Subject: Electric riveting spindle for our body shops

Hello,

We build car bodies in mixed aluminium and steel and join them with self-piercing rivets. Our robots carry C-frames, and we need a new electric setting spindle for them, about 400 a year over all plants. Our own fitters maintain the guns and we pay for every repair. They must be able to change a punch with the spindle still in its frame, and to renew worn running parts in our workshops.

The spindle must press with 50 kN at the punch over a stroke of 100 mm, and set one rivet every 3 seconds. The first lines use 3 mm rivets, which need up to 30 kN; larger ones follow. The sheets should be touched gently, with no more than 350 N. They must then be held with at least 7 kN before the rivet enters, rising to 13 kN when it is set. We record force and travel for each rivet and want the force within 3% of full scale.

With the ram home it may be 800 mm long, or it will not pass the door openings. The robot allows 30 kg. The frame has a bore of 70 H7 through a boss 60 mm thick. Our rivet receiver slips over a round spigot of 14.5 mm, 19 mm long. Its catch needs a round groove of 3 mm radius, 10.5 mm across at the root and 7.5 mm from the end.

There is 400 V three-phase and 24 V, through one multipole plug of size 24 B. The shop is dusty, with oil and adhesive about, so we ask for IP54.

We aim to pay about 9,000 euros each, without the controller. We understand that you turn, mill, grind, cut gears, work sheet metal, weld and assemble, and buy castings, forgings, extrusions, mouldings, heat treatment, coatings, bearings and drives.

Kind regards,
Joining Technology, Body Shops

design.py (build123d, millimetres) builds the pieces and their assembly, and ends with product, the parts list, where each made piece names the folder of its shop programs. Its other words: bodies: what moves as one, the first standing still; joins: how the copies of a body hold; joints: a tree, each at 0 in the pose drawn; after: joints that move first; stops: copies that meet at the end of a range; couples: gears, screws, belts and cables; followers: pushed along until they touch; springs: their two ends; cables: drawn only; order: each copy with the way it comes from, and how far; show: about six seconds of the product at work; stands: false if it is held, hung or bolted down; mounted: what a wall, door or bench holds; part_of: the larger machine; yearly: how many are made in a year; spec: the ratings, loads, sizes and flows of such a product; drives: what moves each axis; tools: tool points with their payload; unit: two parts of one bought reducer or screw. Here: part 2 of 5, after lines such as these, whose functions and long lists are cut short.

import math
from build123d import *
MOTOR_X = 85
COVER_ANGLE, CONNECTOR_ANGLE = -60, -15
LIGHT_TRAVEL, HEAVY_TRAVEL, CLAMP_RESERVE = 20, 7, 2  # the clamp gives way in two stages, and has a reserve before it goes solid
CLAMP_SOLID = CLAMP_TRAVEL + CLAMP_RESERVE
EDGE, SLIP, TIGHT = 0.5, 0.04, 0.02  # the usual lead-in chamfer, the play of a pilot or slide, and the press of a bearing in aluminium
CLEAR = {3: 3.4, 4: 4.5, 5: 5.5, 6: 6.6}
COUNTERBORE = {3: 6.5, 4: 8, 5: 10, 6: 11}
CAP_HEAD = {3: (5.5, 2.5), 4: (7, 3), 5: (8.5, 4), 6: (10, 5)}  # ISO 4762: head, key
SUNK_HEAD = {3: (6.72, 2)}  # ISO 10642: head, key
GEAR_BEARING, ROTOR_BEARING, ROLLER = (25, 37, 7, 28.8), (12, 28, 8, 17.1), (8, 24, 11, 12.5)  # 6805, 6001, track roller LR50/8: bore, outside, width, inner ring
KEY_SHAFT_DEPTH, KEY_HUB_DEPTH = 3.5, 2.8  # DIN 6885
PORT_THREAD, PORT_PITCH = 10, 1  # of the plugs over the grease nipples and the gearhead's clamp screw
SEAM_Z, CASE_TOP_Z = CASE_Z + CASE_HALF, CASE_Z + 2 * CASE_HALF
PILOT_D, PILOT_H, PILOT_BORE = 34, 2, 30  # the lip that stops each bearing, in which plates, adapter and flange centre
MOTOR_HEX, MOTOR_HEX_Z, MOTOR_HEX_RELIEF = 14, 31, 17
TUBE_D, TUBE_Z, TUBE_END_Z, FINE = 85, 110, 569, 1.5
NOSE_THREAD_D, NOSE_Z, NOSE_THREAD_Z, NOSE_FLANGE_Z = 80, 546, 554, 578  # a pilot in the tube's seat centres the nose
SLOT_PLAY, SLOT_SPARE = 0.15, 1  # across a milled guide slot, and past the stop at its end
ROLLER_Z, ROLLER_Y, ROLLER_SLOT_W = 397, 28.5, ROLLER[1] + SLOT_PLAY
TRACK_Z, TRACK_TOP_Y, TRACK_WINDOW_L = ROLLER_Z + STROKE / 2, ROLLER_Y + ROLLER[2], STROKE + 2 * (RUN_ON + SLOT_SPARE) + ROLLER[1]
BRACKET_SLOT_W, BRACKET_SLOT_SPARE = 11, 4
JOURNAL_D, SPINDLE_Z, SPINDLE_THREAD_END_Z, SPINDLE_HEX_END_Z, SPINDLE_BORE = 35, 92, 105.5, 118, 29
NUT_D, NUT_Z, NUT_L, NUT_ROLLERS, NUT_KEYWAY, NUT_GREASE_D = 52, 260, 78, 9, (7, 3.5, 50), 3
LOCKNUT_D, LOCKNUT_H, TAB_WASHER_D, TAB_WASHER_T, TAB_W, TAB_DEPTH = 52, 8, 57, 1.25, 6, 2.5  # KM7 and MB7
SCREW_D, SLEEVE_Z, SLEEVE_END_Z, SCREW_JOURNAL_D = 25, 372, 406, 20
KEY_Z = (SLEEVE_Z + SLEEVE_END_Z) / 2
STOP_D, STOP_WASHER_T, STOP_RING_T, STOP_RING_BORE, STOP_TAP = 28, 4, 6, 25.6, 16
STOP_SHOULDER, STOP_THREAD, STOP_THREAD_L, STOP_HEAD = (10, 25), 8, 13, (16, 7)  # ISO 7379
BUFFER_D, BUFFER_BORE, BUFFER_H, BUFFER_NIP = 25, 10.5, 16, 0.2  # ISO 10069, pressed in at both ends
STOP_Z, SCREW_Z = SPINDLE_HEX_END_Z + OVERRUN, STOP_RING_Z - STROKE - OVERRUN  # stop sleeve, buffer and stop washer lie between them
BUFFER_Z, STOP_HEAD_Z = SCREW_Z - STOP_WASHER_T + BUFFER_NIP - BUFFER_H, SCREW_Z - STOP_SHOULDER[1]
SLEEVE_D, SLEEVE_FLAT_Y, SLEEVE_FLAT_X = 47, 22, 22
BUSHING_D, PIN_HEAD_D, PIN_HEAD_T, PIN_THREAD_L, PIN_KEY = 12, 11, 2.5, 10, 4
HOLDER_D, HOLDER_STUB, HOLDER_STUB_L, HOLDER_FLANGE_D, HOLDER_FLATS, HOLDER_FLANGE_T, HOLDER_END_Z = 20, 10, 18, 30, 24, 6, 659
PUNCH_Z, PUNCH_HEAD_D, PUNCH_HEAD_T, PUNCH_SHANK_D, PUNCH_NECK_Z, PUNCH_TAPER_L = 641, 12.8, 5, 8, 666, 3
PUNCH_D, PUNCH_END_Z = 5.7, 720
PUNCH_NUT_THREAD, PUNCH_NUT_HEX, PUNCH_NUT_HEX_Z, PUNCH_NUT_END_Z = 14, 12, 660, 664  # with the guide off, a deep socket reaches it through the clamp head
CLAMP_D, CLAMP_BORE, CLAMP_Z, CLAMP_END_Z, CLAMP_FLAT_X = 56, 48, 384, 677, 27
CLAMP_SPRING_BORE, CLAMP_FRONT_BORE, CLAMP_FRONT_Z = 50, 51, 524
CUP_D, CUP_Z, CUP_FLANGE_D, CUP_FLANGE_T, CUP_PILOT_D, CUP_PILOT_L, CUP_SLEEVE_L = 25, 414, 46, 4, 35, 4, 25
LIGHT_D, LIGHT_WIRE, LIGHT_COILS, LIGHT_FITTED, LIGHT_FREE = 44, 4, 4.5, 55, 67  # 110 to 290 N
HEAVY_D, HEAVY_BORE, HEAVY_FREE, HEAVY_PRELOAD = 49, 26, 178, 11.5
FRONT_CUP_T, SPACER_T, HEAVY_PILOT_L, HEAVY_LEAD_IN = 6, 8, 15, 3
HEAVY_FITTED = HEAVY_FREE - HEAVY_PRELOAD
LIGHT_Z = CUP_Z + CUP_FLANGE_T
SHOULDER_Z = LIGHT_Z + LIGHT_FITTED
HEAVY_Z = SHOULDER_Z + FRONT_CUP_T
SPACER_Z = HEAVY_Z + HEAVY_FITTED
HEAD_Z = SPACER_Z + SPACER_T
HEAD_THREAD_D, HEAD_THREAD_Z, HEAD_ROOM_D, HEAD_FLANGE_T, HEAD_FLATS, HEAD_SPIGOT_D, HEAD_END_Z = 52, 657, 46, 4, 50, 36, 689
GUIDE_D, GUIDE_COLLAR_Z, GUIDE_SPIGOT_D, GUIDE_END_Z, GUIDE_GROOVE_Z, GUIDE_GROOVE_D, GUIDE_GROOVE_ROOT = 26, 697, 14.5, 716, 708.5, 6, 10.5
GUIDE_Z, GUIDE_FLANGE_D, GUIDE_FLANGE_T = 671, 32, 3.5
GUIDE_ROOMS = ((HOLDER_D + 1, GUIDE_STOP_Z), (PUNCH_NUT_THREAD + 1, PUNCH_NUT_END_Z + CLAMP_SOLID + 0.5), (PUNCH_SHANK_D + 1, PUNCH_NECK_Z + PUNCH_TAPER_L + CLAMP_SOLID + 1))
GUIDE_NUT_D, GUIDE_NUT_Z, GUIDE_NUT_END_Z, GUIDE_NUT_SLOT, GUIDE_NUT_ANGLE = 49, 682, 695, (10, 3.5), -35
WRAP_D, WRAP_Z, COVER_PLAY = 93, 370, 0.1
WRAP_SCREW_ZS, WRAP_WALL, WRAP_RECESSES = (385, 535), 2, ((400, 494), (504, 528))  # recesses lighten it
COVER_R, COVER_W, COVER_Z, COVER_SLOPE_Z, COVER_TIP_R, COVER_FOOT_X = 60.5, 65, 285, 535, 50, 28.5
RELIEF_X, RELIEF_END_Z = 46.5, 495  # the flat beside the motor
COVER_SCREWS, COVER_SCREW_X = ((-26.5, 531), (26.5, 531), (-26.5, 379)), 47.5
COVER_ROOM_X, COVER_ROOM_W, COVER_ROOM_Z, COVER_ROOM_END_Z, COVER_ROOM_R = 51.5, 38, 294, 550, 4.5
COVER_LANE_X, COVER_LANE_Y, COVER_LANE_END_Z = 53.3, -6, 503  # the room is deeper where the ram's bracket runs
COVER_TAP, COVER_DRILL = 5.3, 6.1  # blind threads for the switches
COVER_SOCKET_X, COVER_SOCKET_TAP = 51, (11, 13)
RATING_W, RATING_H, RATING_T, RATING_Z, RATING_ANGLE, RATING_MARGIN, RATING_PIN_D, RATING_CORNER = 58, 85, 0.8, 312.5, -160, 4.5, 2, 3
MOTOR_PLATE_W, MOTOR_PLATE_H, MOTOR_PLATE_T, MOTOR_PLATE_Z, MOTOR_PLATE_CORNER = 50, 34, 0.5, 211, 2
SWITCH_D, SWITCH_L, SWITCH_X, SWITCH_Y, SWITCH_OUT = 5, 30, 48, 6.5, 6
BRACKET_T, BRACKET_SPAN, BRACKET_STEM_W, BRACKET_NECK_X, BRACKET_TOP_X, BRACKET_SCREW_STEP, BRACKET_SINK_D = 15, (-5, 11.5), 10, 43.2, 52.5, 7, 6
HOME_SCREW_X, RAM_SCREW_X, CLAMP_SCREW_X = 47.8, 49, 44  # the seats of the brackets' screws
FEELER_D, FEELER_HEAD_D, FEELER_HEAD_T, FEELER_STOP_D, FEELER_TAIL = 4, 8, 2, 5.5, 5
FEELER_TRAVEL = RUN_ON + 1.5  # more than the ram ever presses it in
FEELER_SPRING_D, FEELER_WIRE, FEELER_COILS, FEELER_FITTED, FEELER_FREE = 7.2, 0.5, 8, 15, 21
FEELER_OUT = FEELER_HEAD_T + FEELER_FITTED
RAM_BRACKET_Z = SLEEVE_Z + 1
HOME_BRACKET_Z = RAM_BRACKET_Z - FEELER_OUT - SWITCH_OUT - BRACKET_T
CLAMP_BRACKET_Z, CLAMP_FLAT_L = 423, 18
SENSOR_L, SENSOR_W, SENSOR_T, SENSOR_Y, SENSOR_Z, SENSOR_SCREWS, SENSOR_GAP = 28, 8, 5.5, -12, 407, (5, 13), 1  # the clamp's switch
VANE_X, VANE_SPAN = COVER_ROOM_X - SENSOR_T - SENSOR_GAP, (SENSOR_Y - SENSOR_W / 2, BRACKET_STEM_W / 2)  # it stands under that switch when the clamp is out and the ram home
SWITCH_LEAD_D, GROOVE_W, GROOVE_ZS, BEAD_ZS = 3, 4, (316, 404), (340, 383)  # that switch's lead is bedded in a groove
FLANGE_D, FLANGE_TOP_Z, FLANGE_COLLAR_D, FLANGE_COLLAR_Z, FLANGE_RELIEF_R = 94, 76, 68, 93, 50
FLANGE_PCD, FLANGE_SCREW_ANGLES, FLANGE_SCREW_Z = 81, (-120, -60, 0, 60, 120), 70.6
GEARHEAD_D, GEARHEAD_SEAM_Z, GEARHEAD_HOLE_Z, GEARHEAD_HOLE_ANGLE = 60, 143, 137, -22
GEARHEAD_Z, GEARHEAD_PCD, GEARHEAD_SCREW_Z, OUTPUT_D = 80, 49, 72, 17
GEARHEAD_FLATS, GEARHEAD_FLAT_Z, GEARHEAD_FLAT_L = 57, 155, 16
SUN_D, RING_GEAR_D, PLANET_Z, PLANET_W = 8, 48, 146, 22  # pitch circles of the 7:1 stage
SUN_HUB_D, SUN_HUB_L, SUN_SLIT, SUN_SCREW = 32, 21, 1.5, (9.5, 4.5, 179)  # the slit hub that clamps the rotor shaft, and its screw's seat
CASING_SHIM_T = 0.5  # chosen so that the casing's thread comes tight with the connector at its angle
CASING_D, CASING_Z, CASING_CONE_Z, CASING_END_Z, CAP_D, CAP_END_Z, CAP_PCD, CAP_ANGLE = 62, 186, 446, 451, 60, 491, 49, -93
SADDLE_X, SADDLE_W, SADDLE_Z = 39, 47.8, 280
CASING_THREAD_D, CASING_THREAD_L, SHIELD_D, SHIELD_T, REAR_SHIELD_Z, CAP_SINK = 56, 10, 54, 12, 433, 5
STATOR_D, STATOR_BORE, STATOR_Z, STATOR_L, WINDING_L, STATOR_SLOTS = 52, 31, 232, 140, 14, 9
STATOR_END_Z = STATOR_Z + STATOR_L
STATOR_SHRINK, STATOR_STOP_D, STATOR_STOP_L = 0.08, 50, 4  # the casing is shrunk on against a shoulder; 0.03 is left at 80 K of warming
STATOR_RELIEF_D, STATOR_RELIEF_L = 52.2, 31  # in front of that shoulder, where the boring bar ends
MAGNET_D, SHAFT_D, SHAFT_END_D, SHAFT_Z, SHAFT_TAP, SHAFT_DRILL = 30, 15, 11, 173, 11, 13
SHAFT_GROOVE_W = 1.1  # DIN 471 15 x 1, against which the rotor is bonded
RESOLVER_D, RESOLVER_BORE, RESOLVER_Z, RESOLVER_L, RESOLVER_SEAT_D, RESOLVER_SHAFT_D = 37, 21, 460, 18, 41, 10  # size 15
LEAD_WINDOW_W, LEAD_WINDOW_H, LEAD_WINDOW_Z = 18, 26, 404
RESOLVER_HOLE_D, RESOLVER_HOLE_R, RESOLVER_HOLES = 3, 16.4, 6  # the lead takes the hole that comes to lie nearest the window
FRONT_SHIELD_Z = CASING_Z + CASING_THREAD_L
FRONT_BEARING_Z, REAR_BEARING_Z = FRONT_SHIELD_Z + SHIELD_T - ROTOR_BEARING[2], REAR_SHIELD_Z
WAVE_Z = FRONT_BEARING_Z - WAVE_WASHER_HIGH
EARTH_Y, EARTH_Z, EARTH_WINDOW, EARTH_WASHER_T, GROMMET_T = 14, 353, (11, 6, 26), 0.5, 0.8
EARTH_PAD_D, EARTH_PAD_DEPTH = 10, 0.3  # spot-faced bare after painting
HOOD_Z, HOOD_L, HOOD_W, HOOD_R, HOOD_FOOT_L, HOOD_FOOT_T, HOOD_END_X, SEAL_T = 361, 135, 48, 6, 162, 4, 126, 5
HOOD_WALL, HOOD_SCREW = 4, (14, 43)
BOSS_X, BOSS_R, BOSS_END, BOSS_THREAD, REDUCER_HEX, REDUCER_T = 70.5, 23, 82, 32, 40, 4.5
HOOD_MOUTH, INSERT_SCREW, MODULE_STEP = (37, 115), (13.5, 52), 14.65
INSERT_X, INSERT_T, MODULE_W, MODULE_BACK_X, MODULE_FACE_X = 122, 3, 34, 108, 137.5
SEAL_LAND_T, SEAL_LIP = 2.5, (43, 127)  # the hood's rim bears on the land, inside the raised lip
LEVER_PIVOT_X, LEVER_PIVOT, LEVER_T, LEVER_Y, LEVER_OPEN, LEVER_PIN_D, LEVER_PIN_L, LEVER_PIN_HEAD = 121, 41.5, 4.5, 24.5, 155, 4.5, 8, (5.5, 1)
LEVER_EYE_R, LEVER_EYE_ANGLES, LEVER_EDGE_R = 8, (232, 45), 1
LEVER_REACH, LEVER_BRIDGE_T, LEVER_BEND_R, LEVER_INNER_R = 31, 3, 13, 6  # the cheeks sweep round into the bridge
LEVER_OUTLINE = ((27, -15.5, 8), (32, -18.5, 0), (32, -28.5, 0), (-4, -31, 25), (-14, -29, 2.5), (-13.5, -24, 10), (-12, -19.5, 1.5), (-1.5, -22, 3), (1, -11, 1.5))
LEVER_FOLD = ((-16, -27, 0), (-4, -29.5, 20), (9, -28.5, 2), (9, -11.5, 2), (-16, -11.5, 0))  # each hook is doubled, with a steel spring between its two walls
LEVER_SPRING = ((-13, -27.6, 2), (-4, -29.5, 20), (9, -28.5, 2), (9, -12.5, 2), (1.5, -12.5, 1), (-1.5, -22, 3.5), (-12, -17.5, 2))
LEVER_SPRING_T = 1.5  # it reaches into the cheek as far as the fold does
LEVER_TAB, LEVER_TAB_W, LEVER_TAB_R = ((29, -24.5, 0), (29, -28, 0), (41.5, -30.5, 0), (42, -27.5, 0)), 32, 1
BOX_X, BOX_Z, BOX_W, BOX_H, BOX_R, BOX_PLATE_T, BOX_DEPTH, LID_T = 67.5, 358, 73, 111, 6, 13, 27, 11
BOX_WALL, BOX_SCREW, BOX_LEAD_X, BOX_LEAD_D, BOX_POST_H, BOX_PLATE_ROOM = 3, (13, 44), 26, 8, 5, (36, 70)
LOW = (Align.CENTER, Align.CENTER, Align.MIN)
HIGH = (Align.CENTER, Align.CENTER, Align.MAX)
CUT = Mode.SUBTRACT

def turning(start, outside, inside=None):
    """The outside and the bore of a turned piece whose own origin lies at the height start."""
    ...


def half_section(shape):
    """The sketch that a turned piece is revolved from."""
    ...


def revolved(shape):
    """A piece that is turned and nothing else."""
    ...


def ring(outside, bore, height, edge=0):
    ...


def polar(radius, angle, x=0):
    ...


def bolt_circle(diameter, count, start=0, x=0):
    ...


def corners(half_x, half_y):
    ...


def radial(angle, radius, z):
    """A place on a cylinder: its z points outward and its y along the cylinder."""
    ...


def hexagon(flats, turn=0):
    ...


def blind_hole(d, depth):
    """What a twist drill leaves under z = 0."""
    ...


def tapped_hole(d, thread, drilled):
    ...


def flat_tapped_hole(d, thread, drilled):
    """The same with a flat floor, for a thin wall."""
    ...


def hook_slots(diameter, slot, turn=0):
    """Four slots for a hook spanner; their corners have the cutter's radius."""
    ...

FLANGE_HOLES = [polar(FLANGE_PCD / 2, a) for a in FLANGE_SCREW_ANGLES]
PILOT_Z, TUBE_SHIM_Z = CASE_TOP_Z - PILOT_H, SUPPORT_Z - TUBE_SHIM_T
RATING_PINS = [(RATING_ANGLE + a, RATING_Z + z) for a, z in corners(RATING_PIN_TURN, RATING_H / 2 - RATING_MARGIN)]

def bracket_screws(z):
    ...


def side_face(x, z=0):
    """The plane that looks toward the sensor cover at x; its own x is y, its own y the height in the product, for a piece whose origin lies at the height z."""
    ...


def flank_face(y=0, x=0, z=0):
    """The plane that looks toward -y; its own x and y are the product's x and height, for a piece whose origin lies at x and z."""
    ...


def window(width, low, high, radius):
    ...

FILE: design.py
def make_locknut():
    with BuildPart() as nut:
        revolve(half_section(turning(0, [(LOCKNUT_D, LOCKNUT_H, EDGE, 2)], [(JOURNAL_D, LOCKNUT_H)])), Axis.Z)
        with PolarLocations(LOCKNUT_D / 2, 4):
            Box(4, 5, LOCKNUT_H, align=LOW, mode=CUT)
    return nut.part


def make_tab_washer():
    """One tab lies in the housing's groove, and one is bent into a slot of the locknut."""
    with BuildPart() as washer:
        with BuildSketch():
            Circle(LOCKNUT_D / 2 - 3)
            with PolarLocations(0, 13, 360 / 13, 360):
                Rectangle(TAB_WASHER_D / 2, 4.5, align=(Align.MIN, Align.CENTER))
            Circle(JOURNAL_D / 2 + 0.1, mode=CUT)
            with Locations((JOURNAL_D / 2, 0)):
                Rectangle(2 * TAB_DEPTH - 0.4, TAB_W - 0.2)
        extrude(amount=TAB_WASHER_T)
        with Locations((LOCKNUT_D / 2 - 1, 0, 0)):
            Box(TAB_WASHER_T, 4.5, 5, align=HIGH)
    return washer.part


# ---- Planetary roller screw, bought; its threads are drawn plain
PLANET_ROLLER_D = SCREW_D / 3


def make_roller_nut():
    width, depth, length = NUT_KEYWAY
    with BuildPart() as nut:
        revolve(half_section(turning(0, [(NUT_D - SLIP, NUT_L, 1, EDGE)], [(SCREW_D + 2 * PLANET_ROLLER_D, NUT_L)])), Axis.Z)
        with BuildSketch(side_face(NUT_D / 2 - depth, -NUT_L / 2)):
            SlotOverall(length, width, rotation=90)
        extrude(amount=depth, mode=CUT)
        with Locations(radial(180, 0, NUT_L / 2)):
            Cylinder(NUT_GREASE_D / 2, NUT_D, align=LOW, mode=CUT)
    return nut.part


def make_planet_rollers():
    with BuildPart() as rollers:
        with Locations((0, 0, 3), (0, 0, NUT_L - 7)):
            add(ring(SCREW_D + 2 * PLANET_ROLLER_D - 1, SCREW_D + 1, 4))
        with PolarLocations((SCREW_D + PLANET_ROLLER_D) / 2, NUT_ROLLERS):
            add(Pos(0, 0, 6) * revolved(turning(6, [(4, 8, 0, 0), (PLANET_ROLLER_D - 0.02, NUT_L - 8), (4, NUT_L - 6, 0, 0)])))
    return rollers.part


def make_roller_screw():
    with BuildPart() as screw:
        revolve(half_section(turning(SCREW_Z, [(SCREW_D, SLEEVE_Z, 1, 0.3), (SCREW_JOURNAL_D - 0.02, SLEEVE_END_Z)],
                                     [(STOP_THREAD, SCREW_Z + STOP_TAP, 0, 0), (0, SLEEVE_END_Z - HOLDER_STUB_L - 4), (HOLDER_STUB, SLEEVE_END_Z, 0, 0)])), Axis.Z)
        with BuildSketch(Plane(radial(180, SCREW_JOURNAL_D / 2 - KEY_SHAFT_DEPTH, KEY_Z - SCREW_Z))):
            SlotOverall(PARALLEL_KEY_L, PARALLEL_KEY_B, rotation=90)
        extrude(amount=KEY_SHAFT_DEPTH, mode=CUT)
    return screw.part


DOG_TOP, DOG_L, DOG_POINT_L = NUT_D / 2 + 7.5, 10, 2.75  # ISO 4028; it is a key, and carries no pull


def make_dog_screw(d, length, point, key):
    """A set screw with a dog point, which is (diameter, length)."""
    with BuildPart() as screw:
        add(Pos(0, 0, -length) * revolved(turning(0, [(*point, 0.3, 0), (d, length)])))
        extrude(hexagon(key), -0.4 * length, mode=CUT)
    return screw.part


# ---- Ram
STOP_BORE = STOP_SHOULDER[0] + 0.2
STOP_SLEEVE = turning(STOP_Z, [(STOP_D, BUFFER_Z + BUFFER_NIP, 0.2, 0.2)], [(STOP_HEAD[0] + 1, STOP_HEAD_Z, 0, 0), (STOP_BORE, BUFFER_Z + BUFFER_NIP, 0.3, 0)])
STOP_WASHER = turning(0, [(STOP_D, STOP_WASHER_T, 0.2, 0.2)], [(STOP_BORE, STOP_WASHER_T, 0.2, 0.2)])
STOP_RING = turning(0, [(NUT_D - 0.1, STOP_RING_T, 0.8, 0.3)], [(STOP_RING_BORE, STOP_RING_T, 0.2, 0.2)])
GUIDE_SLEEVE = turning(SLEEVE_Z, [(SLEEVE_D, SLEEVE_END_Z)], [(SCREW_JOURNAL_D, SLEEVE_END_Z)])
BUSHING_L = ROLLER_Y - SLEEVE_FLAT_Y
SLOT_BUSHING = turning(0, [(BUSHING_D, BUSHING_L, 0.3, 0.3)], [(ROLLER[0], BUSHING_L, 0.3, 0.3)])
PIN_L = BUSHING_L + ROLLER[2] + PIN_THREAD_L
ROLLER_PIN = turning(0, [(ROLLER[0], PIN_THREAD_L - 1, 0.8, 0), (ROLLER[0] - 1.8, PIN_THREAD_L + 1.5), (ROLLER[0] - 0.02, PIN_L, 0.3, 0), (PIN_HEAD_D, PIN_L + PIN_HEAD_T, 0, 0.3)],
                     [(0, PIN_L - 4.5), (PIN_KEY, PIN_L + PIN_HEAD_T, 0, 0.4)])
PIN_SOCKET_DEPTH = 4
HOLDER_Z, HOLDER_FLANGE_END_Z, PUNCH_HEAD_Z = SLEEVE_END_Z - HOLDER_STUB_L, SLEEVE_END_Z + HOLDER_FLANGE_T, PUNCH_Z + PUNCH_HEAD_T
PUNCH_HOLDER = turning(
    HOLDER_Z,
    [(HOLDER_STUB, SLEEVE_END_Z - 3, 1, 0), (HOLDER_STUB - 2.2, SLEEVE_END_Z), (HOLDER_FLANGE_D, HOLDER_FLANGE_END_Z), (HOLDER_D - SLIP, HOLDER_END_Z)],
    [(0, PUNCH_Z), (PUNCH_HEAD_D, PUNCH_HEAD_Z - 1, 0, 0.3), (PUNCH_NUT_THREAD + 0.4, PUNCH_HEAD_Z + 2), (PUNCH_NUT_THREAD, HOLDER_END_Z, 0, 0.3)])
PUNCH = turning(PUNCH_Z, [(PUNCH_HEAD_D - SLIP, PUNCH_HEAD_Z, 0.3, 0), (PUNCH_SHANK_D - SLIP, PUNCH_NECK_Z), ((PUNCH_SHANK_D - SLIP, PUNCH_D - SLIP), PUNCH_NECK_Z + PUNCH_TAPER_L), (PUNCH_D - SLIP, PUNCH_END_Z, 0, 0)])
PUNCH_NUT = turning(PUNCH_HEAD_Z, [(PUNCH_NUT_THREAD, PUNCH_NUT_HEX_Z - 2, 0.8, 0), (PUNCH_NUT_HEX - 0.2, PUNCH_NUT_HEX_Z), (PUNCH_NUT_THREAD, PUNCH_NUT_END_Z)], [(PUNCH_SHANK_D, PUNCH_NUT_END_Z)])


def make_stop_sleeve():
    """Sleeve and washer slide on a shoulder screw with the buffer between them. Going back, the sleeve meets the floor of the nut housing."""
    return revolved(STOP_SLEEVE)


def make_stop_washer():
    """Going forward it meets the stop ring, and squeezes the same buffer."""
    return revolved(STOP_WASHER)


def make_stop_ring():
    """It lies under the roller nut's body, and keeps the stop off the rollers' carrier."""
    return revolved(STOP_RING)


def make_stop_screw():
    (d, length), (head, high) = STOP_SHOULDER, STOP_HEAD
    with BuildPart() as screw:
        revolve(half_section(turning(0, [(STOP_THREAD, STOP_THREAD_L, 0.8, 0), (d - 0.02, STOP_THREAD_L + length, 0.2, 0), (head, STOP_THREAD_L + length + high)])), Axis.Z)
        extrude(Pos(0, 0, STOP_THREAD_L + length + high) * hexagon(5), -4, mode=CUT)
    return screw.part


def sleeve_outline():
    with BuildSketch() as sketch:
        Circle(SLEEVE_D / 2)
        with Locations((SLEEVE_FLAT_X, 0)):
            Rectangle(SLEEVE_D, 2 * SLEEVE_FLAT_Y, align=(Align.MAX, Align.CENTER), mode=Mode.INTERSECT)
    return sketch.sketch


def make_guide_sleeve():
    length = SLEEVE_END_Z - SLEEVE_Z
    with BuildPart() as sleeve:
        revolve(half_section(GUIDE_SLEEVE), Axis.Z)
        extrude(sleeve_outline(), length, mode=Mode.INTERSECT)
        Box(SCREW_JOURNAL_D / 2 + KEY_HUB_DEPTH, PARALLEL_KEY_B, length, align=(Align.MAX, Align.CENTER, Align.MIN), mode=CUT)
        with Locations(radial(90, 0, ROLLER_Z - SLEEVE_Z)):
            Hole(ROLLER[0] / 2)
        with Locations(*[radial(0, 0, z - SLEEVE_Z) for z in bracket_screws(RAM_BRACKET_Z)]):
            Cylinder(3 / 2, SLEEVE_D, align=LOW, mode=CUT)
    return sleeve.part


def make_slot_bushing():
    return revolved(SLOT_BUSHING)


def make_roller_pin():
    with BuildPart() as pin:
        revolve(half_section(ROLLER_PIN), Axis.Z)
        extrude(Pos(0, 0, PIN_L + PIN_HEAD_T) * hexagon(PIN_KEY), -PIN_SOCKET_DEPTH, mode=CUT)
    return pin.part


def spanner_flats(flats):
    """What is taken off a flange to leave two flats."""
    with BuildSketch() as sketch:
        Rectangle(2 * flats, 2 * flats)
        Rectangle(2 * flats, flats, mode=CUT)
    return sketch.sketch


def make_punch_holder():
    with BuildPart() as holder:
        revolve(half_section(PUNCH_HOLDER), Axis.Z)
        extrude(Pos(0, 0, HOLDER_STUB_L) * spanner_flats(HOLDER_FLATS), HOLDER_FLANGE_T, mode=CUT)
    return holder.part


def make_punch():
    return revolved(PUNCH)


def make_punch_nut():
    with BuildPart() as nut:
        revolve(half_section(PUNCH_NUT), Axis.Z)
        with BuildSketch(Plane.XY.offset(PUNCH_NUT_HEX_Z - PUNCH_HEAD_Z)):
            Circle(PUNCH_NUT_THREAD)
            add(hexagon(PUNCH_NUT_HEX), mode=CUT)
        extrude(amount=PUNCH_NUT_END_Z - PUNCH_NUT_HEX_Z, mode=CUT)
    return nut.part


# ---- Clamp
FRONT_CUP_Z, FRONT_CUP_END_Z = LIGHT_Z + CUP_SLEEVE_L + LIGHT_TRAVEL, HEAVY_Z + HEAVY_PILOT_L
SPACER_PILOT_Z = SPACER_Z - HEAVY_PILOT_L
REAR_CUP = turning(CUP_Z, [(CUP_FLANGE_D, LIGHT_Z), (CUP_PILOT_D, LIGHT_Z + CUP_PILOT_L), (CUP_D, LIGHT_Z + CUP_SLEEVE_L, 0, 0.2)], [(HOLDER_D, LIGHT_Z + CUP_SLEEVE_L, EDGE, 0.2)])
FRONT_CUP = turning(
    FRONT_CUP_Z,
    [(CUP_D, SHOULDER_Z - CUP_PILOT_L, 0.2, 0), (CUP_PILOT_D, SHOULDER_Z), (CLAMP_SPRING_BORE - 0.2, HEAVY_Z, 0.1, 0.3), (CUP_D, FRONT_CUP_END_Z - HEAVY_LEAD_IN), ((CUP_D, CUP_D - 2), FRONT_CUP_END_Z)],
    [(HOLDER_D, FRONT_CUP_END_Z, 0.3, 0.3)])
SPACER = turning(SPACER_PILOT_Z, [((CUP_D - 2, CUP_D), SPACER_PILOT_Z + HEAVY_LEAD_IN), (CUP_D, SPACER_Z), (CLAMP_FRONT_BORE - 0.3, HEAD_Z, 0.3, 0.3)], [(HOLDER_D + 0.5, HEAD_Z)])
CLAMP_TUBE = turning(
    CLAMP_Z,
    [(CLAMP_D - 0.06, CLAMP_END_Z, EDGE, 0.6)],
    [(CLAMP_BORE, SHOULDER_Z, EDGE, 0), (CLAMP_SPRING_BORE, CLAMP_FRONT_Z - 2), ((CLAMP_SPRING_BORE, CLAMP_FRONT_BORE), CLAMP_FRONT_Z), (CLAMP_FRONT_BORE, HEAD_THREAD_Z - 3, 0, 0),
     (HEAD_THREAD_D + 0.3, HEAD_THREAD_Z - 1), (HEAD_THREAD_D, CLAMP_END_Z, 0, 0.3)])
HEAD_FLANGE_Z, GUIDE_FLANGE_END_Z = CLAMP_END_Z + HEAD_FLANGE_T, HEAD_END_Z + GUIDE_FLANGE_T
CLAMP_HEAD = turning(
    HEAD_Z,
    [(CLAMP_FRONT_BORE - 0.4, HEAD_THREAD_Z), (HEAD_THREAD_D, CLAMP_END_Z - 2, 0.7, 0), (HEAD_THREAD_D - 1.6, CLAMP_END_Z), (CLAMP_D - 0.3, HEAD_FLANGE_Z, 0.3, 0.8),
     (HEAD_SPIGOT_D - 1.6, HEAD_FLANGE_Z + 2), (HEAD_SPIGOT_D, HEAD_END_Z, 0, 0.7)],
    [(HEAD_ROOM_D, GUIDE_Z), (GUIDE_D, HEAD_END_Z)])
PUNCH_GUIDE = turning(GUIDE_Z, [(GUIDE_D - SLIP, HEAD_END_Z), (GUIDE_FLANGE_D, GUIDE_FLANGE_END_Z, 0.3, 0.3), (GUIDE_D, GUIDE_COLLAR_Z, 0, 0.8), (GUIDE_SPIGOT_D, GUIDE_END_Z, 0, 1)],
                      [(*GUIDE_ROOMS[0], EDGE, 0), (*GUIDE_ROOMS[1], 0.2, 0), (*GUIDE_ROOMS[2], 0.3, 0), (PUNCH_D, GUIDE_END_Z, EDGE, 0.2)])
GUIDE_NUT = turning(GUIDE_NUT_Z, [(GUIDE_NUT_D, GUIDE_NUT_END_Z, EDGE, 0.8)],
                    [(HEAD_SPIGOT_D, GUIDE_FLANGE_END_Z - 2, 0.3, 0), (HEAD_SPIGOT_D + 0.4, GUIDE_FLANGE_END_Z), (GUIDE_D + 0.3, GUIDE_NUT_END_Z, 0.3, 0.3)])
CLAMP_NOTCH_END_Z = RAM_BRACKET_Z + BRACKET_T + CLAMP_SOLID + BRACKET_SLOT_SPARE


def make_rear_cup():
    return revolved(REAR_CUP)


def make_front_cup():
    return revolved(FRONT_CUP)


def make_spacer():
    return revolved(SPACER)


def make_light_spring():
    return ring(LIGHT_D, LIGHT_D - 2 * LIGHT_WIRE, LIGHT_FITTED)


def make_heavy_spring():
    """The clamp tube guides it over its whole length, and a pilot centres each end."""
    return ring(HEAVY_D, HEAVY_BORE, HEAVY_FITTED)


def bushing_slot():
    width = BUSHING_D + SLOT_PLAY
    return window(width, ROLLER_Z - BUSHING_D / 2, ROLLER_Z + CLAMP_SOLID + SLOT_SPARE + width / 2, width)


def clamp_notch():
    return window(BRACKET_SLOT_W, CLAMP_Z - BRACKET_SLOT_W, CLAMP_NOTCH_END_Z, BRACKET_SLOT_W)


def make_clamp_tube():
    with BuildPart() as tube:
        revolve(half_section(CLAMP_TUBE), Axis.Z)
        with BuildSketch(flank_face(z=CLAMP_Z)):
            add(bushing_slot())
        extrude(amount=CLAMP_D, both=True, mode=CUT)
        with BuildSketch(side_face(0, CLAMP_Z)):
            add(clamp_notch())
        extrude(amount=CLAMP_D, mode=CUT)
        with Locations(side_face(CLAMP_FLAT_X, CLAMP_Z)):
            with Locations((0, CLAMP_BRACKET_Z + BRACKET_T / 2)):
                Box(CLAMP_D, CLAMP_FLAT_L, 5, align=LOW, mode=CUT)
            with Locations(*[(0, z) for z in bracket_screws(CLAMP_BRACKET_Z)]):
                Cylinder(3 / 2, 10, mode=CUT)
    return tube.part


def make_clamp_head():
    with BuildPart() as head:
        revolve(half_section(CLAMP_HEAD), Axis.Z)
        extrude(Pos(0, 0, CLAMP_END_Z + 1 - HEAD_Z) * spanner_flats(HEAD_FLATS), HEAD_FLANGE_T, mode=CUT)
    return head.part


def make_punch_guide():
    """The round groove takes the catch of the rivet receiver."""
    with BuildPart() as guide:
        revolve(half_section(PUNCH_GUIDE), Axis.Z)
        with Locations((0, 0, GUIDE_GROOVE_Z - GUIDE_Z)):
            Torus((GUIDE_GROOVE_ROOT + GUIDE_GROOVE_D) / 2, GUIDE_GROOVE_D / 2, mode=CUT)
    return guide.part

def make_guide_nut():
    with BuildPart() as nut:
        revolve(half_section(GUIDE_NUT), Axis.Z)
        extrude(hook_slots(GUIDE_NUT_D, GUIDE_NUT_SLOT), GUIDE_NUT_END_Z - GUIDE_NUT_Z, mode=CUT)
    return nut.part


# ---- Switches
FEELER_HOLE = FEELER_D + 0.2
HOME_BRACKET = (BRACKET_NECK_X, COVER_LANE_X, BRACKET_SPAN)  # the x of its foot and its top, and its head's ends in y
RAM_BRACKET = (SLEEVE_FLAT_X, BRACKET_TOP_X, BRACKET_SPAN)
CLAMP_BRACKET = (CLAMP_FLAT_X, VANE_X, VANE_SPAN)
FEELER_L = FEELER_OUT + BRACKET_T + FEELER_TAIL
FEELER = turning(0, [(FEELER_HEAD_D, FEELER_HEAD_T, 0.3, 0), (FEELER_STOP_D, FEELER_OUT - FEELER_TRAVEL, 0, 0.2), (FEELER_D, FEELER_L)])


def bracket_outline(foot, top, span):
    """A head over the tube, on a stem that reaches through its slot; the home bracket is all head."""
    with BuildSketch() as sketch:
        with Locations((top, span[0])):
            Rectangle(top - BRACKET_NECK_X, span[1] - span[0], align=(Align.MAX, Align.MIN))
        if foot < BRACKET_NECK_X:
            with Locations((top, 0)):
                Rectangle(top - foot, BRACKET_STEM_W, align=(Align.MAX, Align.CENTER))
            fillet([v for v in sketch.vertices() if abs(v.X - BRACKET_NECK_X) < 0.01 and span[0] + 1 < v.Y < span[1] - 1], 1.5)
        fillet(sketch.vertices().group_by(Axis.X)[-1], 1)
    return sketch.sketch


def bracket(section, entry, seat, hole=0):
    """Its two screws go in at x = entry, and bear at x = seat."""
    with BuildPart() as piece:
        extrude(bracket_outline(*section), BRACKET_T)
        if hole:
            with Locations((SWITCH_X, SWITCH_Y)):
                Hole(hole / 2)
        with Locations(*[Plane((entry, 0, z), z_dir=(entry - seat, 0, 0)) for z in bracket_screws(0)]):
            CounterBoreHole(CLEAR[3] / 2, BRACKET_SINK_D / 2, abs(entry - seat))
    return piece.part


def make_home_bracket():
    return bracket(HOME_BRACKET, BRACKET_NECK_X, HOME_SCREW_X, SWITCH_D)


def make_ram_bracket():
    return bracket(RAM_BRACKET, BRACKET_TOP_X, RAM_SCREW_X, FEELER_HOLE)


def make_clamp_bracket():
    """Its head is the steel vane that the clamp's switch sees."""
    return bracket(CLAMP_BRACKET, VANE_X, CLAMP_SCREW_X)


def make_feeler():
    return revolved(FEELER)


def make_feeler_spring():
    return ring(FEELER_SPRING_D, FEELER_SPRING_D - 2 * FEELER_WIRE, FEELER_FITTED)


def make_switch():
    return revolved(turning(0, [(SWITCH_D - 0.8, 4), (SWITCH_D, SWITCH_L, 0.3, 0.3)]))


def make_clamp_switch():
    """It lies with its back on z = 0, and senses at its front end."""
    with BuildPart() as switch:
        Box(SENSOR_W, SENSOR_L, SENSOR_T, align=(Align.CENTER, Align.MIN, Align.MIN))
        fillet(switch.edges().filter_by(Axis.Z), 1)
        with Locations(*[(0, y, SENSOR_T) for y in SENSOR_SCREWS]):
            CounterSinkHole(CLEAR[3] / 2, SUNK_HEAD[3][0] / 2, counter_sink_angle=90)
    return switch.part


def make_lead_bead():
    with BuildPart() as bead:
        Box(GROOVE_W, GROOVE_W, BEAD_ZS[1] - BEAD_ZS[0], align=LOW)
        Hole(SWITCH_LEAD_D / 2 + 0.05)
    return bead.part


# ---- Covers and plates
WRAP_BORE, WRAP_END_Z = TUBE_D + COVER_PLAY, NOSE_FLANGE_Z - COVER_PLAY
WRAP_COVER = turning(WRAP_Z, [(WRAP_D, WRAP_END_Z)], [*(row for low, high in WRAP_RECESSES for row in ((WRAP_BORE, low, EDGE * (low < TRACK_Z), 0), (WRAP_D - 2 * WRAP_WALL, high))), (WRAP_BORE, WRAP_END_Z, 0, 0.3)])
WRAP_SCREW_R = WRAP_D / 2 - 0.2
COVER_L = WRAP_END_Z - COVER_Z
COVER_THREADS = [(COVER_LANE_X, [(0, z) for z in bracket_screws(HOME_BRACKET_Z)]), (COVER_ROOM_X, [(SENSOR_Y, SENSOR_Z + z) for z in SENSOR_SCREWS])]  # the floor's x, and y and z of each


def make_wrap_cover():
    with BuildPart() as cover:
        revolve(half_section(WRAP_COVER), Axis.Z)
        Box(WRAP_D, COVER_W + 2 * COVER_PLAY, NOSE_FLANGE_Z, align=(Align.MIN, Align.CENTER, Align.MIN), mode=CUT)
        with Locations(*[radial(180, WRAP_D / 2, z - WRAP_Z) for z in WRAP_SCREW_ZS]):
            CounterSinkHole(CLEAR[3] / 2, SUNK_HEAD[3][0] / 2 + WRAP_D / 2 - WRAP_SCREW_R, 10, 90)
    return cover.part


def cover_rooms():
    """The room, the deeper lane and the lead's groove, each with the x of its floor."""
    lane_w = COVER_ROOM_W / 2 - COVER_LANE_Y
    return [(window(COVER_ROOM_W, COVER_ROOM_Z, COVER_ROOM_END_Z, COVER_ROOM_R), COVER_ROOM_X),
            (Pos(COVER_LANE_Y + lane_w / 2, 0) * window(lane_w, COVER_ROOM_Z, COVER_LANE_END_Z, COVER_ROOM_R), COVER_LANE_X),
            (Pos(SENSOR_Y, 0) * window(GROOVE_W, *GROOVE_ZS, GROOVE_W), COVER_ROOM_X + GROOVE_W)]


def make_sensor_cover():
    with BuildPart() as cover:
        revolve(half_section(turning(COVER_Z, [(2 * COVER_R, COVER_SLOPE_Z, 0, 0), ((2 * COVER_R, 2 * COVER_TIP_R), COVER_Z + COVER_L)], [(TUBE_D, COVER_Z + COVER_L, 0, 0)])).rotate(Axis.Z, 180), Axis.Z)
        with Locations((COVER_FOOT_X, 0, 0)):
            Box(COVER_R, COVER_W, COVER_L, align=(Align.MIN, Align.CENTER, Align.MIN), mode=Mode.INTERSECT)
        with Locations(radial(-COVER_ANGLE, RELIEF_X, 0)):
            Box(2 * COVER_W, RELIEF_END_Z - COVER_Z, COVER_R, align=(Align.CENTER, Align.MIN, Align.MIN), mode=CUT)
        for outline, floor in cover_rooms():
            with BuildSketch(side_face(0, COVER_Z)):
                add(outline)
            extrude(amount=floor, mode=CUT)
        with Locations(*[radial(180, -floor, z - COVER_Z) * Pos(-y, 0) for floor, holes in COVER_THREADS for y, z in holes]):
            add(flat_tapped_hole(3, COVER_TAP, COVER_DRILL), mode=CUT)
        with Locations(side_face(COVER_R, COVER_Z)):
            with Locations(*COVER_SCREWS):
                CounterBoreHole(CLEAR[4] / 2, COUNTERBORE[4] / 2, COVER_R - COVER_SCREW_X)
        with Locations(Pos(COVER_SOCKET_X, 0, 0) * Rot(180, 0, 0)):
            add(tapped_hole(12, *COVER_SOCKET_TAP), mode=CUT)
    return cover.part


def rolled_plate(radius, width, height, thickness, corner):
    """A sheet rolled to lie on a cylinder, its middle on +x; width is measured in the flat."""
    turn = math.degrees(width / (radius + thickness / 2))
    with BuildPart() as plate:
        with BuildSketch(Plane.XZ.rotated((0, 0, -turn / 2))):
            with Locations((radius + thickness / 2, 0)):
                Rectangle(thickness, height)
        revolve(axis=Axis.Z, revolution_arc=turn)
        fillet(plate.edges().group_by(SortBy.LENGTH)[0], corner)
    return plate.part


def make_rating_plate():
    with BuildPart() as plate:
        add(rolled_plate(TUBE_D / 2, RATING_W, RATING_H, RATING_T, RATING_CORNER))
        with Locations(*[radial(a - RATING_ANGLE, TUBE_D / 2, z - RATING_Z) for a, z in RATING_PINS]):
            Cylinder(RATING_PIN_D / 2 + 0.1, 5, mode=CUT)
    return plate.part


MOTOR_PLATE_R = CASING_D / 2 + 0.03  # over its glue


def make_motor_plate():
    return rolled_plate(MOTOR_PLATE_R, MOTOR_PLATE_W, MOTOR_PLATE_H, MOTOR_PLATE_T, MOTOR_PLATE_CORNER)


def make_plate_pin():
    with BuildPart() as pin:
        Cylinder(3.5 / 2, 1.2, align=LOW)
        fillet(pin.edges().sort_by(Axis.Z)[-1], 1)
        Cylinder(RATING_PIN_D / 2, 4, align=HIGH)
    return pin.part


# ---- Motor
GEARHEAD_HOLES = bolt_circle(GEARHEAD_PCD, 4, 45)
CAP_HOLES = bolt_circle(CAP_PCD, 3, CAP_ANGLE - CONNECTOR_ANGLE)
MOTOR_FLANGE = turning(PILOT_Z, [(PILOT_D - SLIP, CASE_TOP_Z, 0.4, 0), (FLANGE_D, FLANGE_TOP_Z, EDGE, 1), (FLANGE_COLLAR_D, FLANGE_COLLAR_Z, 0, 2)],
                       [(PILOT_BORE, GEARHEAD_Z, 0.3, EDGE), (GEARHEAD_D, FLANGE_COLLAR_Z)])
CASING_BORE = [(CASING_THREAD_D, FRONT_SHIELD_Z, 0.3, 0), (CASING_THREAD_D + 0.4, FRONT_SHIELD_Z + 2), (SHIELD_D, FRONT_SHIELD_Z + SHIELD_T), (STATOR_D + 0.6, STATOR_Z, 0.3, 0),
               (STATOR_D - STATOR_SHRINK, STATOR_END_Z - STATOR_RELIEF_L, EDGE, 0), (STATOR_RELIEF_D, STATOR_END_Z),
               (STATOR_STOP_D, STATOR_END_Z + STATOR_STOP_L, 0, 0), (STATOR_D, REAR_SHIELD_Z, 0, 0.3), (SHIELD_D, CASING_END_Z - CASING_THREAD_L - 3),
               (CASING_THREAD_D + 0.4, CASING_END_Z - CASING_THREAD_L - 1), (CASING_THREAD_D, CASING_END_Z, 0, 0.3)]
MOTOR_CASING = turning(CASING_Z, [(CASING_D, CASING_CONE_Z, 1, 0), ((CASING_D, CAP_D), CASING_END_Z)], CASING_BORE)
FRONT_SHIELD = turning(FRONT_SHIELD_Z, [(SHIELD_D - SLIP, FRONT_SHIELD_Z + SHIELD_T, 0.3, 0.3)], [(ROTOR_BEARING[1] - 5, WAVE_Z), (ROTOR_BEARING[1], FRONT_SHIELD_Z + SHIELD_T)])  # H7: the outer ring slides
RESOLVER_END_Z = RESOLVER_Z + RESOLVER_L
REAR_SHIELD = turning(
    REAR_SHIELD_Z,
    [(SHIELD_D - SLIP, CASING_END_Z - CASING_THREAD_L, 0.3, 0), (CASING_THREAD_D, CASING_END_Z, 1.1, 0.7), (RESOLVER_SEAT_D - SLIP, RESOLVER_END_Z)],
    [(ROTOR_BEARING[1] - TIGHT / 2, REAR_BEARING_Z + ROTOR_BEARING[2]), (ROTOR_BEARING[1] - 5, REAR_BEARING_Z + 12), (RESOLVER_D - 1, RESOLVER_Z, 0, 0), (RESOLVER_D, RESOLVER_END_Z)])
END_CAP = turning(CASING_END_Z, [(CAP_D, CAP_END_Z, 0.3, 1)], [(RESOLVER_SEAT_D, CAP_END_Z - 4), (0, CAP_END_Z)])
SHAFT_GROOVE_D, SHAFT_END_Z = 14.3, RESOLVER_END_Z - 0.5
ROTOR_SHAFT = turning(SHAFT_Z, [(SHAFT_END_D - 0.02, FRONT_SHIELD_Z), (ROTOR_BEARING[0] + 0.01, FRONT_BEARING_Z + ROTOR_BEARING[2], 0.6, 0), (SHAFT_D, STATOR_Z - SHAFT_GROOVE_W, EDGE, 0), (SHAFT_GROOVE_D, STATOR_Z),
                                (SHAFT_D, REAR_BEARING_Z, 0, EDGE), (ROTOR_BEARING[0] + 0.01, RESOLVER_Z, 0, 0.3), (RESOLVER_SHAFT_D - 0.02, SHAFT_END_Z)])
CASING_SHIM_Z, CASING_SHIM = CASING_Z - CASING_SHIM_T, (GEARHEAD_D, CASING_THREAD_D + 0.2, CASING_SHIM_T)
GEARHEAD_END_Z, SUN_HUB_Z = CASING_SHIM_Z + CASING_THREAD_L, PLANET_Z + PLANET_W + 1
RESOLVER_LEAD_HOLES = bolt_circle(2 * RESOLVER_HOLE_R, RESOLVER_HOLES)
HOOD_SCREWS = [(y, HOOD_Z + z) for y, z in corners(*HOOD_SCREW)]
SADDLE_HOLES = [*HOOD_SCREWS, (EARTH_Y, EARTH_Z)]
SADDLE_TAP, SADDLE_DRILL, SHIELD_TAP, SHIELD_DRILL = 10, 12, 7, 9


def make_motor_flange():
    with BuildPart() as flange:
        revolve(half_section(MOTOR_FLANGE), Axis.Z)
        with Locations((-MOTOR_X, 0, 0)):
            Cylinder(FLANGE_RELIEF_R, FLANGE_COLLAR_Z, align=LOW, mode=CUT)  # clears the rear adapter
        with Locations(*[(x, y, FLANGE_TOP_Z - PILOT_Z) for x, y in FLANGE_HOLES]):
            Cylinder(COUNTERBORE[5] / 2, FLANGE_TOP_Z - FLANGE_SCREW_Z, align=HIGH, mode=CUT)
            Hole(CLEAR[5] / 2)
        with Locations(*GEARHEAD_HOLES):
            Cylinder(COUNTERBORE[5] / 2, GEARHEAD_SCREW_Z - PILOT_Z, align=LOW, mode=CUT)
            Hole(CLEAR[5] / 2)
    return flange.part


def casing_section():
    """The extruded section: a round casing with the connector's saddle."""
    with BuildSketch() as sketch:
        Circle(CASING_D / 2)
        Rectangle(SADDLE_X, SADDLE_W, align=(Align.MIN, Align.CENTER))
        fillet(sketch.vertices().group_by(Axis.X)[-1], 1)
    return sketch.sketch


def lead_window(more=0):
    return window(LEAD_WINDOW_W + 2 * more, LEAD_WINDOW_Z - LEAD_WINDOW_H / 2 - more, LEAD_WINDOW_Z + LEAD_WINDOW_H / 2 + more, 5 + more)


def make_lead_grommet():
    """It lines the window through the connector's floor and the saddle."""
    with BuildPart() as grommet:
        extrude(lead_window(), STATOR_D / 2 - SADDLE_X - HOOD_FOOT_T)
        extrude(lead_window(1), 1)
        extrude(lead_window(-GROMMET_T), SADDLE_X, both=True, mode=CUT)
    return grommet.part


def make_motor_casing():
    with BuildPart() as casing:
        with BuildSketch(Plane.XY.offset(SADDLE_Z - CASING_Z)):
            add(casing_section())
            Circle(STATOR_D / 2 + 3, mode=CUT)
        extrude(amount=CASING_CONE_Z - SADDLE_Z)
        with Locations((0, 0, CASING_END_Z - CASING_THREAD_L - 3 - CASING_Z)):
            Cylinder(CASING_THREAD_D / 2 + 1, CASING_THREAD_L, align=LOW, mode=CUT)
        revolve(half_section(MOTOR_CASING).rotate(Axis.Z, 180), Axis.Z)
        with BuildSketch(side_face(0, CASING_Z)):
            add(lead_window())
        extrude(amount=SADDLE_X, mode=CUT)
        with Locations(side_face(SADDLE_X, CASING_Z)):
            with Locations(*SADDLE_HOLES):
                add(tapped_hole(4, SADDLE_TAP, SADDLE_DRILL), mode=CUT)
            with Locations((EARTH_Y, EARTH_Z)):
                Cylinder(EARTH_PAD_D / 2, EARTH_PAD_DEPTH, align=HIGH, mode=CUT)
    return casing.part


def make_casing_shim():
    return ring(*CASING_SHIM)


def make_front_shield():
    return revolved(FRONT_SHIELD)


def make_rear_shield():
    with BuildPart() as shield:
        revolve(half_section(REAR_SHIELD), Axis.Z)
        with Locations(*[(x, y, CASING_END_Z - REAR_SHIELD_Z) for x, y in CAP_HOLES]):
            add(tapped_hole(3, SHIELD_TAP, SHIELD_DRILL), mode=CUT)
        with Locations(*RESOLVER_LEAD_HOLES):
            Cylinder(RESOLVER_HOLE_D / 2, 14, align=LOW, mode=CUT)
    return shield.part


def make_end_cap():
    with BuildPart() as cap:
        revolve(half_section(END_CAP), Axis.Z)
        with Locations(*[(x, y, CAP_END_Z - CASING_END_Z) for x, y in CAP_HOLES]):
            CounterBoreHole(CLEAR[3] / 2, COUNTERBORE[3] / 2, CAP_SINK)
    return cap.part


def make_rotor_shaft():
    with BuildPart() as shaft:
        revolve(half_section(ROTOR_SHAFT), Axis.Z)
        with Locations((0, 0, SHAFT_END_Z - SHAFT_Z)):
            add(tapped_hole(4, SHAFT_TAP, SHAFT_DRILL), mode=CUT)
    return shaft.part


def stator_slots():
    with BuildSketch() as sketch:
        with PolarLocations(0, STATOR_SLOTS):
            Polygon((STATOR_BORE / 2 + 1.5, -2.8), (STATOR_D / 2 - 4, -4.8), (STATOR_D / 2 - 4, 4.8), (STATOR_BORE / 2 + 1.5, 2.8), align=None)
    return sketch.sketch


def make_stator():
    with BuildPart() as stack:
        add(ring(STATOR_D, STATOR_BORE, STATOR_L))
        extrude(stator_slots(), STATOR_L, mode=CUT)
    return stack.part


def make_winding():
    with BuildPart() as winding:
        extrude(stator_slots(), STATOR_L)
        with Locations((0, 0, -WINDING_L), (0, 0, STATOR_L)):
            add(ring(STATOR_D - 3, STATOR_BORE + 1, WINDING_L, 1))
    return winding.part


def make_rotor():
    with BuildPart() as rotor:
        add(ring(MAGNET_D, SHAFT_D + 0.04, STATOR_L, 0.3))
        with PolarLocations(MAGNET_D / 2, 6):
            Box(5, 1.5, STATOR_L, align=LOW, mode=CUT)  # between the magnets
    return rotor.part


def make_gearhead_nose():
    """The bright section, with the seats of the output shaft's bearings."""
    with BuildPart() as nose:
        revolve(half_section(turning(GEARHEAD_Z, [(GEARHEAD_D - SLIP, GEARHEAD_SEAM_Z, EDGE, 1)], [(OUTPUT_D + 0.04, GEARHEAD_Z + 12), (GEARHEAD_D - 8, GEARHEAD_SEAM_Z - 18), (OUTPUT_D + 0.04, GEARHEAD_SEAM_Z - 10), (RING_GEAR_D, GEARHEAD_SEAM_Z)])), Axis.Z)
        with Locations(*GEARHEAD_HOLES):
            Cylinder(5 / 2, 11, align=LOW, mode=CUT)
        with Locations(*[radial(GEARHEAD_HOLE_ANGLE + 90 * k, GEARHEAD_D / 2, GEARHEAD_HOLE_Z - GEARHEAD_Z) for k in range(4)]):
            add(blind_hole(3.5, 3), mode=CUT)
    return nose.part


def sun_screw_axis(y, start):
    """A place on the line of the hub's clamp screw, with z toward +y."""
    return Plane((SUN_SCREW[0], y, SUN_SCREW[2] - start), z_dir=(0, 1, 0)).location


def make_gearhead_ring():
    """The black section, with two flats for a spanner and the hole through which the hub's screw is tightened."""
    with BuildPart() as gear:
        revolve(half_section(turning(GEARHEAD_SEAM_Z, [(GEARHEAD_D, CASING_SHIM_Z), (CASING_THREAD_D, GEARHEAD_END_Z, 0, 0.7)], [(RING_GEAR_D, GEARHEAD_END_Z)])), Axis.Z)
        extrude(Pos(0, 0, GEARHEAD_FLAT_Z - GEARHEAD_SEAM_Z) * Rot(0, 0, GEARHEAD_HOLE_ANGLE) * spanner_flats(GEARHEAD_FLATS), GEARHEAD_FLAT_L, mode=CUT)
        with Locations(sun_screw_axis(0, GEARHEAD_SEAM_Z)):
            Cylinder(PORT_THREAD / 2, GEARHEAD_D, align=LOW, mode=CUT)
    return gear.part


def make_planet_carrier():
    """The output shaft with its carrier and three planets, drawn at their pitch circles."""
    start = MOTOR_HEX_Z + 2
    with BuildPart() as carrier:
        extrude(hexagon(MOTOR_HEX - 0.1), PILOT_Z + 2 - start)
        with Locations((0, 0, PILOT_Z + 2 - start)):
            add(revolved(turning(PILOT_Z + 2, [(OUTPUT_D, GEARHEAD_Z + 12), (OUTPUT_D + 4, GEARHEAD_Z + 14), (OUTPUT_D, GEARHEAD_SEAM_Z - 20), (OUTPUT_D + 4, GEARHEAD_SEAM_Z - 18),
                                               (OUTPUT_D, PLANET_Z - 7), (RING_GEAR_D - 4, PLANET_Z - 1), (SUN_D - 2, PLANET_Z, 0, 0.3)])))
        with Locations(*[(x, y, PLANET_Z - 1 - start) for x, y in bolt_circle((RING_GEAR_D + SUN_D) / 2, 3)]):
            add(revolved(turning(0, [(8, 1, 0, 0), ((RING_GEAR_D - SUN_D) / 2 - 0.1, PLANET_W + 1)])))
    return carrier.part


def make_sun_wheel():
    """The pinion with its slit hub; the M5 screw at 9.5 N m holds 25 N m on the round shaft."""
    floor = SHAFT_Z - SUN_SLIT
    with BuildPart() as sun:
        revolve(half_section(turning(PLANET_Z, [(SUN_D, SUN_HUB_Z), (SUN_HUB_D, SUN_HUB_Z + SUN_HUB_L)], [(0, floor), (SHAFT_END_D, SUN_HUB_Z + SUN_HUB_L)])), Axis.Z)
        with Locations((0, 0, floor - PLANET_Z)):
            Box(SUN_HUB_D, SUN_SLIT, SUN_HUB_L, align=(Align.MIN, Align.CENTER, Align.MIN), mode=CUT)
            Box(SUN_HUB_D, SUN_HUB_D, SUN_SLIT, align=(Align.MIN, Align.CENTER, Align.MIN), mode=CUT)
        with Locations(sun_screw_axis(0, PLANET_Z)):
            Hole(5 / 2)
            Cylinder(CLEAR[5] / 2, SUN_HUB_D, align=LOW, mode=CUT)
        with Locations(sun_screw_axis(SUN_SCREW[1], PLANET_Z)):
            Cylinder(CAP_HEAD[5][0] / 2 + 0.25, SUN_HUB_D, align=LOW, mode=CUT)
    return sun.part


# ---- Multipole connector, bought; its housing has its origin on the motor's axis, level with its middle
BOX_FACE_Y = -HOOD_W / 2 - BOX_PLATE_T
BOX_SCREWS = corners(*BOX_SCREW)
INSERT_SCREWS = corners(*INSERT_SCREW)
LEVER_PINS = [Plane((LEVER_PIVOT_X, way * (HOOD_W / 2 - 3), z), z_dir=(0, way, 0)).location for way in (1, -1) for z in (LEVER_PIVOT, -LEVER_PIVOT)]


def make_connector_housing():
    inside = (HOOD_W - 2 * HOOD_WALL, HOOD_L - 2 * HOOD_WALL)
    with BuildPart() as housing:
        with BuildSketch(side_face(SADDLE_X)):
            RectangleRounded(HOOD_W, HOOD_FOOT_L, 3)
        extrude(amount=HOOD_FOOT_T)
        with BuildSketch(side_face(SADDLE_X)):
            RectangleRounded(HOOD_W, HOOD_L, HOOD_R)
        extrude(amount=HOOD_END_X - SADDLE_X)
        with BuildSketch():  # the cable entries at both ends
            with Locations((BOSS_X, 0)):
                Circle(BOSS_R)
                Rectangle(BOSS_X - SADDLE_X - 1, 30, align=(Align.MAX, Align.CENTER))
                Rectangle(BOSS_R + 2, 22, align=(Align.MIN, Align.CENTER))
        extrude(amount=BOSS_END, both=True)
        with BuildSketch(side_face(SADDLE_X + HOOD_FOOT_T)):
            RectangleRounded(*inside, 2)
        extrude(amount=INSERT_X - 10 - SADDLE_X - HOOD_FOOT_T, mode=CUT)
        with BuildSketch(side_face(INSERT_X - 10)):
            RectangleRounded(*HOOD_MOUTH, 2)
        extrude(amount=HOOD_END_X, mode=CUT)
        with BuildSketch(side_face(INSERT_X - 10)):  # the insert's corner lugs
            with Locations(*[(y + math.copysign(1.5, y), z + math.copysign(1.5, z)) for y, z in INSERT_SCREWS]):
                Rectangle(9, 9)
        extrude(amount=10)
        with Locations(side_face(INSERT_X)):
            with Locations(*INSERT_SCREWS):
                Cylinder(3 / 2, 10, align=HIGH, mode=CUT)
        with Locations((BOSS_X, 0, 0)):
            Hole(BOSS_THREAD / 2)
        with Locations(*[side_face(BOSS_X + BOSS_R + 2, side * (BOSS_END - 7)) for side in (1, -1)]):
            with Locations((-6, 0)):
                add(blind_hole(3, 4), mode=CUT)
        with BuildSketch(side_face(SADDLE_X, HOOD_Z)):
            add(lead_window())
            with Locations((EARTH_Y, EARTH_Z)):  # the earth terminal lies on the casing itself
                add(window(EARTH_WINDOW[0], -EARTH_WINDOW[1], EARTH_WINDOW[2], 4))
            with Locations(*HOOD_SCREWS):
                Circle(CLEAR[4] / 2)
        extrude(amount=HOOD_FOOT_T, mode=CUT)
        with Locations(flank_face(-HOOD_W / 2, -BOX_X, HOOD_Z - BOX_Z)):
            with Locations(*BOX_SCREWS):
                Cylinder(4 / 2, HOOD_WALL + 1, align=HIGH, mode=CUT)
            with Locations((BOX_LEAD_X, 0)):
                Cylinder(BOX_LEAD_D / 2, HOOD_WALL + 1, align=HIGH, mode=CUT)
        with Locations(*LEVER_PINS):
            Cylinder(LEVER_PIN_D / 2, LEVER_PIN_L, align=LOW, mode=CUT)
    return housing.part


def make_connector_seal():
    with BuildPart() as seal:
        with BuildSketch():
            RectangleRounded(HOOD_W, HOOD_L, HOOD_R)
            RectangleRounded(*HOOD_MOUTH, 2, mode=CUT)
        extrude(amount=SEAL_T)
        fillet(seal.faces().sort_by(Axis.Z)[-1].outer_wire().edges(), 1)
        with BuildSketch(Plane.XY.offset(SEAL_LAND_T)):
            RectangleRounded(*SEAL_LIP, 3)
        extrude(amount=SEAL_T, mode=CUT)
    return seal.part


def round_corners(sketch, points):
    """Rounds each corner (x, y, radius) of a sketch that is being built."""
    for x, y, radius in points:
        if radius:
            fillet(sketch.vertices().sort_by_distance((x, y, 0))[0], radius)


def rounded_polygon(points):
    with BuildSketch() as sketch:
        Polygon(*[point[:2] for point in points], align=None)
        round_corners(sketch, points)
    return sketch.sketch


def lever_cheek():
    last, first = (polar(LEVER_EYE_R, angle) for angle in LEVER_EYE_ANGLES)
    with BuildSketch() as sketch:
        with BuildLine():
            ThreePointArc(first, (-LEVER_EYE_R, 0), last)
            Polyline(last, *[point[:2] for point in LEVER_OUTLINE[::-1]], first)
        make_face()
        round_corners(sketch, LEVER_OUTLINE)
    return sketch.sketch


def lever_bow(reach, half, radius):
    """The outside or the inside of the stirrup, seen along the connector."""
    with BuildSketch(Plane.XZ) as sketch:
        with Locations((reach, 0)):
            RectangleRounded(3 * reach, 2 * half, radius, align=(Align.MAX, Align.CENTER))
    return sketch.sketch


LEVER_SPRING_YS = [side * (LEVER_Y + LEVER_T / 2) for side in (1, -1)]


def make_locking_lever():
    """A moulded stirrup with two doubled hooks and a thumb tab; it turns about its own z."""
    with BuildPart() as lever:
        extrude(lever_cheek(), LEVER_Y + 2 * LEVER_T, both=True)
        extrude(lever_bow(LEVER_REACH, LEVER_Y + LEVER_T, LEVER_BEND_R), 2 * LEVER_REACH, both=True, mode=Mode.INTERSECT)
        skin = lever_bow(LEVER_REACH, LEVER_Y + LEVER_T, LEVER_BEND_R).wire()
        on_skin = [edge for edge in lever.edges() if skin.distance_to(((edge @ 0.5).X, 0, (edge @ 0.5).Z)) < 0.01]
        fillet([edge for edge in on_skin if abs((edge % 0.5).Y) < 0.9999], LEVER_EDGE_R)
        extrude(lever_bow(LEVER_REACH - LEVER_BRIDGE_T, LEVER_Y, LEVER_INNER_R), 2 * LEVER_REACH, both=True, mode=CUT)
        with BuildSketch(*[Plane.XY.offset(y) for y in LEVER_SPRING_YS]):
            add(rounded_polygon(LEVER_FOLD))
        extrude(amount=LEVER_SPRING_T / 2, both=True, mode=CUT)
        with BuildPart():
            extrude(rounded_polygon(LEVER_TAB), LEVER_TAB_W / 2, both=True)
            fillet(edges(), LEVER_TAB_R)
        Hole(LEVER_PIN_D / 2)
    return lever.part


def make_lever_spring():
    """Its nose snaps over the bolt on the mating hood."""
    with BuildPart() as spring:
        extrude(rounded_polygon(LEVER_SPRING), LEVER_SPRING_T / 2, both=True)
    return spring.part
